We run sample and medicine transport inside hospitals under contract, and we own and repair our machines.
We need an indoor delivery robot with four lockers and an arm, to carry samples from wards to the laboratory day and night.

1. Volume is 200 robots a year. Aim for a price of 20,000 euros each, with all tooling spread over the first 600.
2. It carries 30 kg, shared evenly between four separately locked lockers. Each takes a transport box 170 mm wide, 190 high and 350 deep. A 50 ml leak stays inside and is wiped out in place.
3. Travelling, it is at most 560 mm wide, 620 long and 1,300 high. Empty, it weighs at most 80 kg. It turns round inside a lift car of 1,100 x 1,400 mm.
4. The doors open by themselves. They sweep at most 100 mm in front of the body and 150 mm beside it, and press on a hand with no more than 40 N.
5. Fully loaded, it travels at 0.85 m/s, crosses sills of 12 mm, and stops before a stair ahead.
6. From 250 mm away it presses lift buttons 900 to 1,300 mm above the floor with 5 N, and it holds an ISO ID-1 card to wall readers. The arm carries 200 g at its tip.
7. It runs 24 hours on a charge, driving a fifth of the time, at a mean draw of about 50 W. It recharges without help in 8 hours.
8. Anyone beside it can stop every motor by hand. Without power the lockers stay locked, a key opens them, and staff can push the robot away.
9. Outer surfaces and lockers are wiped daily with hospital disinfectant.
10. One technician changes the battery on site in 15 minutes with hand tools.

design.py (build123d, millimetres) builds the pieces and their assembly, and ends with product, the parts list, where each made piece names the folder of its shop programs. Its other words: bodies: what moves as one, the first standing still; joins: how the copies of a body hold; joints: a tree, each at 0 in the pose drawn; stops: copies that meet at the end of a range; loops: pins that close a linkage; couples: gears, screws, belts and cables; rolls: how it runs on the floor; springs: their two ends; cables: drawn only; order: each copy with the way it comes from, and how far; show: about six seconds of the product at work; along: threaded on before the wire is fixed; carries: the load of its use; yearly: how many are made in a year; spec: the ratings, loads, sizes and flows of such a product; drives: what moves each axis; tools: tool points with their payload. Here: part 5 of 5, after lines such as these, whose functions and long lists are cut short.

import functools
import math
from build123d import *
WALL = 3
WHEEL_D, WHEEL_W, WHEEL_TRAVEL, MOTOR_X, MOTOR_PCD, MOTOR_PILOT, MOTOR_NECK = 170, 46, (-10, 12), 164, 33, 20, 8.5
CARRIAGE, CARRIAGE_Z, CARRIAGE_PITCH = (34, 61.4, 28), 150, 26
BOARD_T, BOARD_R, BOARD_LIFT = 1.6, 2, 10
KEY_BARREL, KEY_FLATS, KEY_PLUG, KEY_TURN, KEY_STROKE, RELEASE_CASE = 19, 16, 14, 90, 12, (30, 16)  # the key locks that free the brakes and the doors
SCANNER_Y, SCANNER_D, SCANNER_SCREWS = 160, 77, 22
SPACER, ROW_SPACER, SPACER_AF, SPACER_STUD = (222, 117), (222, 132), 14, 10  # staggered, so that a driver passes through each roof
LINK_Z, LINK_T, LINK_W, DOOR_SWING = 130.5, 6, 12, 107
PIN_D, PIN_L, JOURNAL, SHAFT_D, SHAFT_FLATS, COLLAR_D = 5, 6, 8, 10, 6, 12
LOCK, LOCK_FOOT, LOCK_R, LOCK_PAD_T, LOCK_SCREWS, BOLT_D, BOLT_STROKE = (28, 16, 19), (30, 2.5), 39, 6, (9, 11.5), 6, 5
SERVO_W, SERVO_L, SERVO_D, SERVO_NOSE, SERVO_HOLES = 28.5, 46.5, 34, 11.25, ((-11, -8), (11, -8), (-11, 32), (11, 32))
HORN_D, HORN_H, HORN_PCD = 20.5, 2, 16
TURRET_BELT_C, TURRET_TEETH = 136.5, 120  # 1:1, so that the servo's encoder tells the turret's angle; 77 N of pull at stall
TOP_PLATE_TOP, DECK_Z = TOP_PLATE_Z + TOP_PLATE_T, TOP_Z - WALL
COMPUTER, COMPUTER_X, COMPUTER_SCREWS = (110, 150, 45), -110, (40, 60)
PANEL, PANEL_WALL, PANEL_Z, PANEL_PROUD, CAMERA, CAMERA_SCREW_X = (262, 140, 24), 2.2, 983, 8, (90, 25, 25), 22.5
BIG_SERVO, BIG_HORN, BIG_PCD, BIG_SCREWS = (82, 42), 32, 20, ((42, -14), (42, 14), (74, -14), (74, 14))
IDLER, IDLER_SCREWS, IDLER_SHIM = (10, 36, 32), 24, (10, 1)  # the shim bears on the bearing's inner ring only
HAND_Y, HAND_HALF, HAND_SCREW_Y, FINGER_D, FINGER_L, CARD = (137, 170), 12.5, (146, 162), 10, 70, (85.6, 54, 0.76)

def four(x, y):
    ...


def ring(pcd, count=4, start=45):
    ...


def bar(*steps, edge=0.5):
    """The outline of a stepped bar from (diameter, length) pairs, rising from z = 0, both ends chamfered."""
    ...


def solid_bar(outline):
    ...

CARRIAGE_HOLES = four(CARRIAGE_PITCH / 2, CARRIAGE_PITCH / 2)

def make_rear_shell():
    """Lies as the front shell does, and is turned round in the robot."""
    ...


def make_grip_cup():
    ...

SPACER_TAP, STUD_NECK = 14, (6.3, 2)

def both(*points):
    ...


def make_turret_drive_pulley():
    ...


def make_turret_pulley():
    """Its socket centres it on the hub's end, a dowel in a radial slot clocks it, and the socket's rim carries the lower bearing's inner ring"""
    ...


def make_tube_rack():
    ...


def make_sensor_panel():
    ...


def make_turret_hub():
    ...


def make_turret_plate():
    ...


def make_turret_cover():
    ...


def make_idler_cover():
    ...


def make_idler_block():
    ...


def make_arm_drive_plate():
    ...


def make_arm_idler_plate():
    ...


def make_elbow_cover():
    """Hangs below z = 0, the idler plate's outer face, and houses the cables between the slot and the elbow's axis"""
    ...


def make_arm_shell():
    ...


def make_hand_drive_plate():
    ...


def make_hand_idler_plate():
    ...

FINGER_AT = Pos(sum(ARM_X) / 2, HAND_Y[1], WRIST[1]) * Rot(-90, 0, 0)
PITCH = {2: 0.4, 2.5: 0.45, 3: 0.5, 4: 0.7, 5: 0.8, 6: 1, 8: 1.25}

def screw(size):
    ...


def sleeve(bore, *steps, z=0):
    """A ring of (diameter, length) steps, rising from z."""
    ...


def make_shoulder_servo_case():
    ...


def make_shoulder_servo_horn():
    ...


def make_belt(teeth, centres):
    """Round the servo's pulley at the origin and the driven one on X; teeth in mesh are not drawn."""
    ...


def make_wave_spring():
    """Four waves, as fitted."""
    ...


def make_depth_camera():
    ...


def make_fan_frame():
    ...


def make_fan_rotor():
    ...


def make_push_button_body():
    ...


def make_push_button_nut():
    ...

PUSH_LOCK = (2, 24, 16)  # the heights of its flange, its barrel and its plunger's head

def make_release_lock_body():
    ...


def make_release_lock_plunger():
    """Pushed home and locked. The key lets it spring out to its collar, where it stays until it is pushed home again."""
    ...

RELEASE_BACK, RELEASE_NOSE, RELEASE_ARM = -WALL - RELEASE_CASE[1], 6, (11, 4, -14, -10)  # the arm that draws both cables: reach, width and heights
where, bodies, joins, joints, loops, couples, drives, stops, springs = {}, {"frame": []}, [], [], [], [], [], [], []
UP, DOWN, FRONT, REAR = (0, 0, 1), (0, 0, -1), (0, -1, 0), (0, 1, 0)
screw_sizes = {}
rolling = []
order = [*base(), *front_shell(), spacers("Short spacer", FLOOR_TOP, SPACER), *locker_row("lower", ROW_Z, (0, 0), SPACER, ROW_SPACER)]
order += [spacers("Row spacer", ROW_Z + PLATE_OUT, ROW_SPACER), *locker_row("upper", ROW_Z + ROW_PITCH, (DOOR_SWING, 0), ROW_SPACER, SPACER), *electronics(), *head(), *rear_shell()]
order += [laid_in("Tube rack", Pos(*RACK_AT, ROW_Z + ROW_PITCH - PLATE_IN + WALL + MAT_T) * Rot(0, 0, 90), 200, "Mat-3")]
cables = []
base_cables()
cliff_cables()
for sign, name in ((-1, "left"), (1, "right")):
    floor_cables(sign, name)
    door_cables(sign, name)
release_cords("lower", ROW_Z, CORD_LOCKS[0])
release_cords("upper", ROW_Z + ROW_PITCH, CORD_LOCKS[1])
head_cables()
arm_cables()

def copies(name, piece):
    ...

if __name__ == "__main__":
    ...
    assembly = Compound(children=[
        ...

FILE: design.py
        *copies("Hand drive plate", make_hand_drive_plate()),  # Hand drive plate
        *copies("Hand idler plate", make_hand_idler_plate()),  # Hand idler plate
        *copies("Shoulder servo case", make_shoulder_servo_case()),  # Shoulder servo case
        *copies("Shoulder servo horn", make_shoulder_servo_horn()),  # Shoulder servo horn
        *copies("Arm drive plate", make_arm_drive_plate()),  # Arm drive plate
        *copies("Arm shell", make_arm_shell()),  # Arm shell
        *copies("Idler block", make_idler_block()),  # Idler block
        *copies("Idler pin", solid_bar(bar((JOURNAL, 16), edge=0.8))),  # Idler pin
        *copies("Idler shim", sleeve(JOURNAL + 0.05, IDLER_SHIM)),  # Idler shim
        *copies("Idler washer", sleeve(4.3, (9, 0.8))),  # Idler washer
        *copies("Arm idler plate", make_arm_idler_plate()),  # Arm idler plate
        *copies("Elbow cover", make_elbow_cover()),  # Elbow cover
        *copies("Turret plate", make_turret_plate()),  # Turret plate
        *copies("Turret hub", make_turret_hub()),  # Turret hub
        *copies("Turret cover", make_turret_cover()),  # Turret cover
        *copies("Idler cover", make_idler_cover()),  # Idler cover
        *copies("Turret drive pulley", make_turret_drive_pulley()),  # Turret drive pulley
        *copies("Pulley dowel", solid_bar(bar((3, 10), edge=0.3))),  # Pulley dowel
        *copies("Wave spring", make_wave_spring()),  # Wave spring
        *copies("Turret pulley", make_turret_pulley()),  # Turret pulley
        *copies("Turret belt", make_belt((TURRET_TEETH, TURRET_TEETH), TURRET_BELT_C)),  # Turret belt
        *copies("Hole plug", sleeve(0, (12.4, 5), (15, 1), z=-5)),  # Hole plug
        *copies("Sensor panel", make_sensor_panel()),  # Sensor panel
        *copies("Depth camera", make_depth_camera()),  # Depth camera
        *copies("Fan frame", make_fan_frame()),  # Fan frame
        *copies("Fan rotor", make_fan_rotor()),  # Fan rotor
        *copies("Brake release switch", make_push_button_body()),  # Brake release switch
        *copies("Brake release button", sleeve(0, (17, 2.8), z=-0.3)),  # Brake release button
        *copies("Brake release nut", make_push_button_nut()),  # Brake release nut
        *copies("Rear shell", make_rear_shell()),  # Rear shell
        *copies("Grip cup", make_grip_cup()),  # Grip cup
        *copies("Release lock body", make_release_lock_body()),  # Release lock body
        *copies("Release lock plunger", make_release_lock_plunger()),  # Release lock plunger
        *copies("Tube rack", make_tube_rack()),  # Tube rack
        *copies("Button screw M4x6", screw("ISO7380 M4x6")),  # Button screw M4x6
        *copies("Cap screw M4x20", screw("ISO4762 M4x20")),  # Cap screw M4x20
        *copies("Button screw M5x25", screw("ISO7380 M5x25")),  # Button screw M5x25
        *copies("Cap screw M5x20", screw("ISO4762 M5x20")),  # Cap screw M5x20
        *copies("Button screw M8x12", screw("ISO7380 M8x12")),  # Button screw M8x12
        *copies("Button screw M8x45", screw("ISO7380 M8x45")),  # Button screw M8x45
        *copies("Button screw M6x8", screw("ISO7380 M6x8")),  # Button screw M6x8
        *copies("Button screw M5x40", screw("ISO7380 M5x40")),  # Button screw M5x40
        *copies("Button screw M6x14", screw("ISO7380 M6x14")),  # Button screw M6x14
        *copies("Button screw M8x16", screw("ISO7380 M8x16")),  # Button screw M8x16
        *copies("Button screw M4x8", screw("ISO7380 M4x8")),  # Button screw M4x8
        *copies("Button screw M3x6", screw("ISO7380 M3x6")),  # Button screw M3x6
        *copies("Button screw M3x8", screw("ISO7380 M3x8")),  # Button screw M3x8
        *copies("Cap screw M8x80", screw("ISO4762 M8x80")),  # Cap screw M8x80
        *copies("Tapping screw 2.9x13", screw("TAPPING 2.9x13")),  # Tapping screw 2.9x13
        *copies("Tapping screw 2.9x9.5", screw("TAPPING 2.9x9.5")),  # Tapping screw 2.9x9.5
        *copies("Button screw M4x25", screw("ISO7380 M4x25")),  # Button screw M4x25
        *copies("Countersunk screw M5x16", screw("ISO10642 M5x16")),  # Countersunk screw M5x16
        *copies("Cap screw M6x16", screw("ISO4762 M6x16")),  # Cap screw M6x16
        *copies("Button screw M4x12", screw("ISO7380 M4x12")),  # Button screw M4x12
        *copies("Button screw M4x16", screw("ISO7380 M4x16")),  # Button screw M4x16
        *copies("Cap screw M2.5x6", screw("ISO4762 M2.5x6")),  # Cap screw M2.5x6
        *copies("Cap screw M2x12", screw("ISO4762 M2x12")),  # Cap screw M2x12
        *copies("Button screw M3x12", screw("ISO7380 M3x12")),  # Button screw M3x12
        *copies("Cap screw M4x10", screw("ISO4762 M4x10")),  # Cap screw M4x10
        *copies("Cap screw M4x12", screw("ISO4762 M4x12")),  # Cap screw M4x12
        *copies("Flush screw 3x10", screw("FORMING 3x10")),  # Flush screw 3x10
        *copies("Countersunk screw M2x6", screw("ISO10642 M2x6")),  # Countersunk screw M2x6
        *copies("Countersunk screw M4x12", screw("ISO10642 M4x12")),  # Countersunk screw M4x12
        *copies("Cap screw M3x10", screw("ISO4762 M3x10")),  # Cap screw M3x10
        *copies("Cap screw M4x14", screw("ISO4762 M4x14")),  # Cap screw M4x14
        *copies("Cap screw M3x12", screw("ISO4762 M3x12")),  # Cap screw M3x12
        *copies("Tapping screw 2.9x16", screw("TAPPING 2.9x16")),  # Tapping screw 2.9x16
    ])

ALU, ALU_SHEET, STEEL, TURNING_STEEL = "aluminium 6061-T6", "aluminium 5052-H32", "mild steel S235", "free-cutting steel 11SMnPb30"
WHITE, BLACK, ANODISED = "#f4f3ef plastic", "black plastic", "black anodised"
MADE = [  # material, finish, pieces
    ("ABS", WHITE, ["Front shell", "Rear shell", "Door A", "Door B", "Left bezel", "Right bezel", "Shell block", "Seam tongue"]),
    ("ABS", BLACK, ["Base shell", "Base lid"]),
    ("ABS", "dark grey plastic", ["Top deck"]),
    ("HDPE", WHITE, ["Liner"]),
    ("PA12", "#f4f3ef paint", ["Grip cup"]),
    ("PA12", BLACK, ["Hatch", "Harness sleeve", "Charge panel", "Screen housing", "Sensor panel", "Antenna pod", "Stop well", "Servo pulley", "Link pulley", "Turret pulley", "Turret drive pulley"]),
    ("PA12", BLACK, ["Turret cover", "Idler cover", "Arm shell", "Elbow cover", "Forearm left", "Forearm right", "Camera pod", "Hand"]),
    ("acrylic", "#8478f5 plastic", ["Light band"]),
    ("rubber EPDM", "black rubber", ["Bumper", "Stop ring"]),
    ("foam", "black rubber", ["Mat", "Battery pad", "Display pad"]),
    ("foam", "white rubber", ["Liner seal"]),
    (STEEL, "black paint", ["Chassis plate", "Base deck", "Floor deck", "Display clamp", "Step bracket"]),
    (STEEL, "blackened steel", ["Drive link", "Idle link", "Bent link", "Servo carrier", "Spring cap"]),
    ("steel DC01", "zinc steel", ["Cover angle", "Battery strap", "Cliff bracket"]),
    (TURNING_STEEL, "blackened steel", ["Door shaft", "Link pivot", "Row spacer", "Short spacer"]),
    ("spring steel", "blackened steel", ["Wheel spring"]),
    ("brass C260", "nickel", ["Charge contact"]),
    (ALU_SHEET, ANODISED, ["Locker floor", "Locker roof", "Lock pad", "Turret plate", "Arm drive plate", "Arm idler plate", "Hand drive plate", "Hand idler plate"]),
    (ALU_SHEET, "aluminium", ["Electronics tray", "Top plate", "Motor plate"]),
    (ALU, ANODISED, ["Slot spacer", "Finger", "Idler block"]),
    (ALU, "aluminium", ["Base pillar", "Spring guide", "Rail upright", "Spring lug", "Locker post", "Head post", "Turret housing", "Turret hub"]),
    ("FR4", "green", ["Power board", "Control board"]),
    ("FR4", "white", ["Light board"]),
]


def thread(d, starts, run, male=False, pitch=None):
    return [{"male": male, "d": d, "pitch": pitch or PITCH[d], "from": tuple(p), "to": tuple(Vector(p) + Vector(run))} for p in starts]


def at_z(places, z):
    return [(*p, z) for p in places]


def unit(name, finish, grams, material="steel", threads=(), **more):
    return {"bought": name, "finish": finish, "material": material, "grams": grams, **({"threads": threads} if threads else {}), **more}


SERVO = "bus servo actuator 12 V 2.3 A, 353:1, 4.1 N m stall, 1 N m rated, absolute encoder, RS-485, 28.5 x 46.5 x 34, with 8 mm idler stub"
ARM_SERVO = "brushless bus servo actuator 24 V 2.3 A, 353:1, 4.4 N m stall, 1.5 N m rated, absolute encoder, RS-485, 28.5 x 46.5 x 34, with hollow 8 mm idler stub"
CASE_THREADS = thread(2.5, at_z(SERVO_HOLES, 0), (0, 0, -4.5)) + thread(2.5, at_z(SERVO_HOLES, -SERVO_D), (0, 0, 4.5))
HORN_THREADS = thread(2, at_z(ring(HORN_PCD), HORN_H), (0, 0, -4))
LOCK_UNIT = "solenoid bolt lock 12 V 0.25 A, continuous duty, spring shot, bolt 6, stroke 5, with release knob"
SHOULDER_SERVO = "bus servo actuator 24 V 20 W, cycloidal 303:1, 5.1 N m continuous, absolute encoder, RS-485, 42 x 42 x 84"
HUB_MOTOR = "brushless hub motor 24 V 150 W, 7 N m, polyurethane tyre 170 x 46, sealed bearings, Hall sensors, encoder, spring brake with Bowden hand release and release switch"
CASTOR_UNIT, FAN_UNIT = "plate castor with ball race swivel, polyurethane wheel 75 x 25, plate 77 x 67, 100 high, 75 kg", "axial fan 40 x 40 x 10, 12 V, 11 m3/h"
RAIL_UNIT, STEP_UNIT = "profile rail and carriage 15, standard, 100 long, 11.4 kN", "polyurethane wheel 80 x 24 on two 608 bearings with spacer, bore 8, 60 kg"
SMALL_BEARING, TURRET_BEARING = "flanged ball bearing F688ZZ 8 x 16 x 5", "thin section bearing 40 x 52 x 7, radial, 3.4 kN"
STOP_UNIT = "emergency stop button 22 mm, 40 mm head, twist release, 2 NC"
PUSH_UNIT = "panel push button 22 mm, momentary, flush, 5 A"
RELEASE_LOCK = "push lock M19 x 1, keyed alike, plunger sprung out 12 mm with 15 N, cord eye at its tail"
BRAKE_LOCK = "key-operated release for two Bowden cables, M19 x 1, keyed alike, quarter turn with detents, key trapped while released"
BOUGHT = {
    "Servo case": unit(SERVO, BLACK, 74, "aluminium", CASE_THREADS),
    "Servo horn": unit(SERVO, "aluminium", 8, "aluminium", HORN_THREADS),
    "Arm servo case": unit(ARM_SERVO, ANODISED, 92, "aluminium", CASE_THREADS),
    "Arm servo horn": unit(ARM_SERVO, "aluminium", 8, "aluminium", HORN_THREADS),
    "Lock case": unit(LOCK_UNIT, "blackened steel", 38),
    "Lock bolt": unit(LOCK_UNIT, "steel", 14),
    "Shoulder servo case": unit(SHOULDER_SERVO, ANODISED, 310, "aluminium", thread(3, at_z(BIG_SCREWS, -BIG_SERVO[1] / 2), (0, 0, 6))),
    "Shoulder servo horn": unit(SHOULDER_SERVO, "steel", 30, threads=thread(3, [(0, *p) for p in ring(BIG_PCD)], (7, 0, 0))),
    "Hub motor stator": unit(HUB_MOTOR, "steel", 1600, threads=thread(5, at_z(ring(MOTOR_PCD), 0), (0, 0, 15))),
    "Hub motor wheel": unit(HUB_MOTOR, "dark grey plastic", 1600, "aluminium"),
    "Rail": unit(RAIL_UNIT, "ground steel", 145, "bearing steel"),
    "Carriage": unit(RAIL_UNIT, "ground steel", 180, "bearing steel", thread(4, at_z(CARRIAGE_HOLES, CARRIAGE[2]), (0, 0, -5))),
    "Castor mount": unit(CASTOR_UNIT, "zinc steel", 153),
    "Castor fork": unit(CASTOR_UNIT, "zinc steel", 194),
    "Castor wheel": unit(CASTOR_UNIT, "dark grey plastic", 87, "pa6"),
    "Step wheel sleeve": unit(STEP_UNIT, "steel", 14),
    "Step wheel": unit(STEP_UNIT, "dark grey plastic", 105, "pa6"),
    "Axle nut": {"bought": "ISO7040 M8"},
    "Bearing outer ring": unit(SMALL_BEARING, "ground steel", 3, "bearing steel"),
    "Bearing inner ring": unit(SMALL_BEARING, "ground steel", 1.5, "bearing steel"),
    "Turret bearing outer ring": unit(TURRET_BEARING, "ground steel", 19, "bearing steel"),
    "Turret bearing inner ring": unit(TURRET_BEARING, "ground steel", 13, "bearing steel"),
    "Wave spring": unit("wave spring washer 51.6 x 46 x 0.6 for a 52 bearing, 4.5 free, 100 N at 2.4", "blackened steel", 2, "spring steel", flexible=True),
    "Link bush": unit("flanged composite bush 8 x 10 x 5.5, flange 15", "tin-plated steel", 1.9, "mild steel strip with sintered bronze and PTFE lining"),
    "Door pin": unit("shoulder screw 5 x 6, M4, 12.9", "steel", 3.4, "alloy steel 12.9", thread(4, [(0, 0, -2)], (0, 0, -6), True)),
    "Door belt": unit("timing belt HTD 3M, 9 wide, endless, 390 long, 130 teeth, 100 N working pull", "black rubber", 9, "rubber", flexible=True),
    "Turret belt": unit("timing belt HTD 3M, 9 wide, endless, 633 long, 211 teeth, 100 N working pull", "black rubber", 14, "rubber", flexible=True),
    "Battery": unit("lithium-ion battery pack in a steel case, 22.2 V 55 Ah, with protection, thermistor, 50 A fuse, enable input and RS-485 gauge", "dark grey paint", 7500),
    "Motor driver": unit("dual hub motor driver 24 V 2 x 15 A with brake outputs on a standby supply, enable, stop and brake release inputs, RS-485", ANODISED, 430, "aluminium"),
    "Laser scanner": unit("laser scanner 360 degrees, 30 m, USB 5 V 2 W", BLACK, 190, "ABS", thread(3, at_z(four(SCANNER_SCREWS, SCANNER_SCREWS), 0), (0, 0, 7))),
    "Computer": unit("fanless computer 12 V 20 W with Wi-Fi, LTE and audio amplifier", ANODISED, 900, "aluminium", thread(3, at_z(four(*COMPUTER_SCREWS), 0), (0, 0, 7))),
    "Display": unit("8 inch touch display, USB-C 5 V 4 W", "#70757b plastic", 300, "glass"),
    "Speaker": unit("boxed loudspeaker 70 x 30, 8 ohm, 3 W", BLACK, 30, "ABS"),
    "Depth camera": unit("stereo depth camera 90 x 25 x 25, USB 5 V 2 W", "dark grey paint", 72, "aluminium", thread(3, at_z(both((CAMERA_SCREW_X, 0)), -CAMERA[2]), (0, 0, 5))),
    "Arm camera": unit("cased camera 30 x 30, USB 5 V 1 W on a 4-pin JST SH socket, with its lead, plug 5 x 2.8", BLACK, 25, "aluminium", thread(3, at_z(both((10, 0)), 0), (0, 0, 6))),
    "Screen camera": unit("self-adhesive camera and microphone module 8 x 32, USB 5 V 1 W", BLACK, 3, "FR4"),
    "Cliff sensor": unit("time-of-flight floor sensor 24 V, 30 to 1000 mm, 20 ms, switch output", BLACK, 8, "PBT"),
    "Door sensor": unit("inductive proximity sensor 12 V, 4 mm, NPN, flat 12 x 31", BLACK, 8, "PBT"),
    "Antenna": unit("adhesive puck antenna, Wi-Fi and LTE, 30 x 14", BLACK, 15, "ABS"),
    "Bumper switch": unit("ribbon safety switch 20 x 2.5, 650 long", "yellow plastic", 42, "PVC"),
    "LED tape": unit("self-adhesive LED tape 12 V 2 W, violet, 8 wide", "white plastic", 12, "polyimide", flexible=True),
    "Fan frame": unit(FAN_UNIT, BLACK, 9.9, "PBT"),
    "Fan rotor": unit(FAN_UNIT, "dark grey plastic", 6.8, "PBT"),
    "Stop button body": unit(STOP_UNIT, "yellow plastic", 14, "pa6", thread(22, [(0, 0, -0.5)], (0, 0, -12.5), True, 1.5)),
    "Stop button head": unit(STOP_UNIT, "red plastic", 14, "pa6"),
    "Stop button nut": unit(STOP_UNIT, "grey plastic", 4, "pa6", thread(22, [(0, 0, -2)], (0, 0, -6), pitch=1.5)),
    "Stop button contacts": unit(STOP_UNIT, "grey plastic", 28, "pa6"),
    "Main switch": {"bought": "SWITCH rocker"},
    "Brake release switch": unit(PUSH_UNIT, "stainless steel", 28.8, "stainless steel 304", thread(22, [(0, 0, 0)], (0, 0, -16), True, 1)),
    "Brake release button": unit(PUSH_UNIT, "stainless steel", 4.8, "stainless steel 304"),
    "Brake release nut": unit(PUSH_UNIT, "nickel", 5, "nickel brass", thread(22, [(0, 0, -2)], (0, 0, -3), pitch=1)),
    "Brake lock case": unit(BRAKE_LOCK, "chrome", 70, "zinc alloy", thread(KEY_BARREL, [(0, 0, -WALL)], (0, 0, WALL + RELEASE_NOSE), True, 1)),
    "Brake lock plug": unit(BRAKE_LOCK, "chrome", 20, "zinc alloy"),
    "Release lock body": unit(RELEASE_LOCK, "chrome", 30, "zinc alloy", thread(KEY_BARREL, [(0, 0, 0)], (0, 0, -PUSH_LOCK[1]), True, 1)),
    "Release lock plunger": unit(RELEASE_LOCK, "chrome", 20, "zinc alloy"),
    "Lock nut": unit("panel nut M19 x 1, 22 across flats, 3 high", "nickel", 3.5, "nickel brass", thread(KEY_BARREL, [(0, 0, 0)], (0, 0, 3), pitch=1)),
    "Terminal sleeve": unit("round spacer M4 x 5, bore 4.3, outside 8, brass", "nickel", 1.5, "brass"),
    "Ring terminal": unit("bare ring terminal 2.5 mm2, M4", "tin", 1.2, "copper, tinned"),
    "Terminal washer": unit("conical spring washer DIN 6796 M4, 4.3 x 9 x 1, drawn flat", "zinc steel", 0.4, "spring steel"),
    "Charge socket": {"bought": "JACK 5.5x2.1"},
    "Socket nut": {"bought": "ISO4035 M8x1"},
    "Board standoff": unit("hexagon standoff M3 x 10, male-female, 5.5 across flats, brass", "brass", 2, "brass", thread(3, [(0, 0, 0)], (0, 0, -6), True) + thread(3, [(0, 0, BOARD_LIFT)], (0, 0, -7))),
    "Deck standoff": unit("hexagon standoff M4 x 20, male-female, 7 across flats, brass", "brass", 7, "brass", thread(4, [(0, 0, 0)], (0, 0, -6), True) + thread(4, [(0, 0, DECK_Z - TOP_PLATE_TOP)], (0, 0, -7))),
    "Clinch nut": unit("self-clinching nut M8 with knurled clinching ring, hole 10.5, steel", "zinc steel", 3.7, threads=thread(8, [(0, 0, 5.5)], (0, 0, -6.9))),
    "Angle nut": {"bought": "CLINCH M4"},
    "Small grommet": unit("push-in rubber bushing, hole 12, bore 8, panel 4", "black rubber", 1, "rubber"),
    "Riser grommet": unit("push-in rubber bushing, hole 16, bore 12, panel 4", "black rubber", 1.2, "rubber"),
    "Harness grommet": unit("push-in rubber bushing, hole 35, bore 29, panel 4", "black rubber", 3.5, "rubber"),
    "Tube rack": unit("sample tube rack, 12 places, Z-folded", "stainless steel", 85, "stainless steel 304", prop=True),
    "Link washer": unit("large washer ISO 7093 M4, 4.3 x 12 x 1", "blackened steel", 0.8),
    "Carrier washer": {"bought": "ISO7089 M4"},
    "Door stop": unit("self-adhesive rubber bumper 12 x 9", "white rubber", 1, "rubber"),
    "Arm rest": {"bought": "FOOT 10x3"},
    "Idler pin": {"bought": "ISO2338 8x16"},
    "Idler shim": unit("inner ring spacer 8 x 10 x 1 for a miniature bearing", "ground steel", 0.2, "stainless steel 304"),
    "Idler washer": {"bought": "ISO7089 M4"},
    "Pulley dowel": {"bought": "ISO2338 3x10"},
    "Shell peg": {"bought": "ISO2338 5x16"},
    "Stop pin": {"bought": "ISO2338 5x16"},
    "Finger cap": unit("silicone end cap, 10 bore, 14 long", "black rubber", 1.2, "silicone"),
    "Liner plug": unit("push-in silicone plug for a 4.5 mm hole, head 8", "white rubber", 0.15, "silicone"),
    "Hole plug": unit("push-in rubber plug for a 12 mm hole, head 15", "black rubber", 0.8, "rubber"),
    **{name: {"bought": size, "finish": "blackened steel"} for name, size in screw_sizes.items()},
    "Flush screw 3x10": unit("countersunk thread-forming screw for plastics 3 x 10, head 6", "blackened steel", 0.5, threads=thread(3, [(0, 0, -1.5)], (0, 0, -8.5), True, -1.3)),
}
pieces = {name: {"folder": name.lower().replace(" ", "_"), "material": material, "finish": finish} for material, finish, names in MADE for name in names} | BOUGHT
pieces["Button screw M4x12"]["finish"] = "stainless steel"
for name in ("Short spacer", "Row spacer"):
    pieces[name]["threads"] = thread(8, [(0, 0, -STUD_NECK[1])], (0, 0, STUD_NECK[1] - SPACER_STUD), True)

product = {
    "name": "Hospital delivery robot with four lockers and an arm",
    "yearly": 200,
    "pieces": pieces,
    "bodies": bodies,
    "joins": joins,
    "joints": joints,
    "loops": loops,
    "couples": couples,
    "stops": stops,
    "springs": springs,
    "drives": drives,
    "tools": [{"on": "Finger-1", "at": tuple((FINGER_AT * Pos(0, 0, FINGER_L)).position), "payload_kg": 0.2}],
    "rolls": {"along": REAR, "wheels": rolling},  # it drives with the depth cameras and the scanner ahead, and turns round to open its doors
    "carries": [{"on": [f"Liner-{k}"], "newtons": 75} for k in (1, 2, 3, 4)],
    # Rails, all from the power board
    #   battery 22.2 V (25.2 V full), 40 A fuse: lead on XT60. The main switch works the pack's enable input; its gauge is on the wheels' RS-485.
    #   charge 25.2 V: dock contacts 10 A (15 A fuse) or socket 4 A (5 A fuse), each on XT30 through its own diode. The dock fills the pack in
    #     under 7 hours with the robot's own 43 W running. Dividers report both, and it doesn't drive while the socket is in use.
    #   drives 39 A peak: battery through two 40 A relays in series, and diodes that take the braking current back. A third relay lays a 10 ohm
    #     precharge across the second. The first coil runs through one contact of the stop button (yellow lead), the second and third through
    #     the other, and each through a transistor of the control board (sense lead), which keeps them open after a stop until it is reset,
    #     and finds a welded contact. The button also takes the motor driver's enable away.
    #   arm 9.8 A peak: from the drives rail through a 10 A fuse, to the control board. The arm is folded while the robot drives.
    #   servos 12 V 2.4 A: converter on the drives rail, 3 A fuse, to the control board. So the stop button cuts every motor.
    #   standby 2 A: from the battery to the motor driver's brake outputs, so that the wheels are free for as long as the release button is held.
    #     Without power a key frees them through two Bowden cables; a switch in each brake reports it, and the driver then refuses to run.
    #   logic 12 V 4.5 A: converter on the battery, 5 A fuse, to the control board, which makes 3.3 V 0.5 A and feeds the computer.
    #   No two plugs of different voltage are alike.
    # Motors, brakes and encoders
    #   2 hub motors, 6.3 A rated and 13.5 A peak each, with Hall sensors, encoders and spring brakes: motor driver (2 x 15 A, brake outputs),
    #     one cable each. The driver is on the drives rail (XT60), and the brakes close when it drops; its RS-485 lead goes to the control board.
    #   shoulder servo, 2.9 A peak, own driver and encoder: arm rail (4 A fuse) and RS-485 in one bus cable through the turret.
    #   elbow and wrist servos, 2.3 A peak each, own drivers and encoders: arm rail (5 A fuse) and RS-485 in one chain of bus cables.
    #   turret servo, 2.3 A peak, own driver and encoder: arm rail (3 A fuse) and RS-485 in one bus cable.
    #   4 door servos, own drivers and encoders: servos rail and RS-485, one chain each for the left and the right doors. Each is limited
    #     to 1 N m, and to 0.6 N m over the last 20 degrees of closing.
    #   No servo has a brake: without power the locks hold the doors, which a key frees through the release cords, and the arm sinks against its gears.
    # Sensors and small loads
    #   4 door sensors: pulled-up inputs of the control board.
    #   4 light boards and 4 locks of 0.25 A: logic rail, one 1 A fuse a side, one MOSFET a locker with a flyback diode, so a locker is lit
    #     while it is unlocked. LED tapes and fan: logic rail, 0.75 A fuse, a MOSFET each.
    #   scanner, 2 depth cameras, arm camera, screen camera, display: USB of the computer, 5 V. Speaker and antennas: computer.
    #   Control board to computer: serial lead.
    "cables": cables,
    "order": order,
    "show": [
        {"move": {"upper left door": -DOOR_SWING}, "seconds": 1},
        {"move": {"upper left lock": -BOLT_STROKE, "roll": 400, "shoulder": 70, "elbow": 60}, "seconds": 1.5},
        {"move": {"turret": 150, "shoulder": 110, "elbow": 95, "wrist": -25}, "seconds": 1.2},
        {"move": {"shoulder": 135, "elbow": 135, "wrist": 0}, "seconds": 0.7},
        {"move": {"turret": 0, "shoulder": 70, "elbow": 60, "roll": 0, "upper left lock": 0, "upper right lock": BOLT_STROKE, "lower left lock": BOLT_STROKE, "lower right lock": BOLT_STROKE}, "seconds": 1.2},
        {"move": {"shoulder": 0, "elbow": 0, "upper left door": 0, "upper right door": DOOR_SWING, "lower left door": DOOR_SWING, "lower right door": DOOR_SWING}, "seconds": 1.4},
        {"light": True, "seconds": 0.5},
    ],
    "spec": {"size": [None, 540, 1150], "grams": 70000, "volts": 22.2, "watts": 50, "run_hours": 24},
}
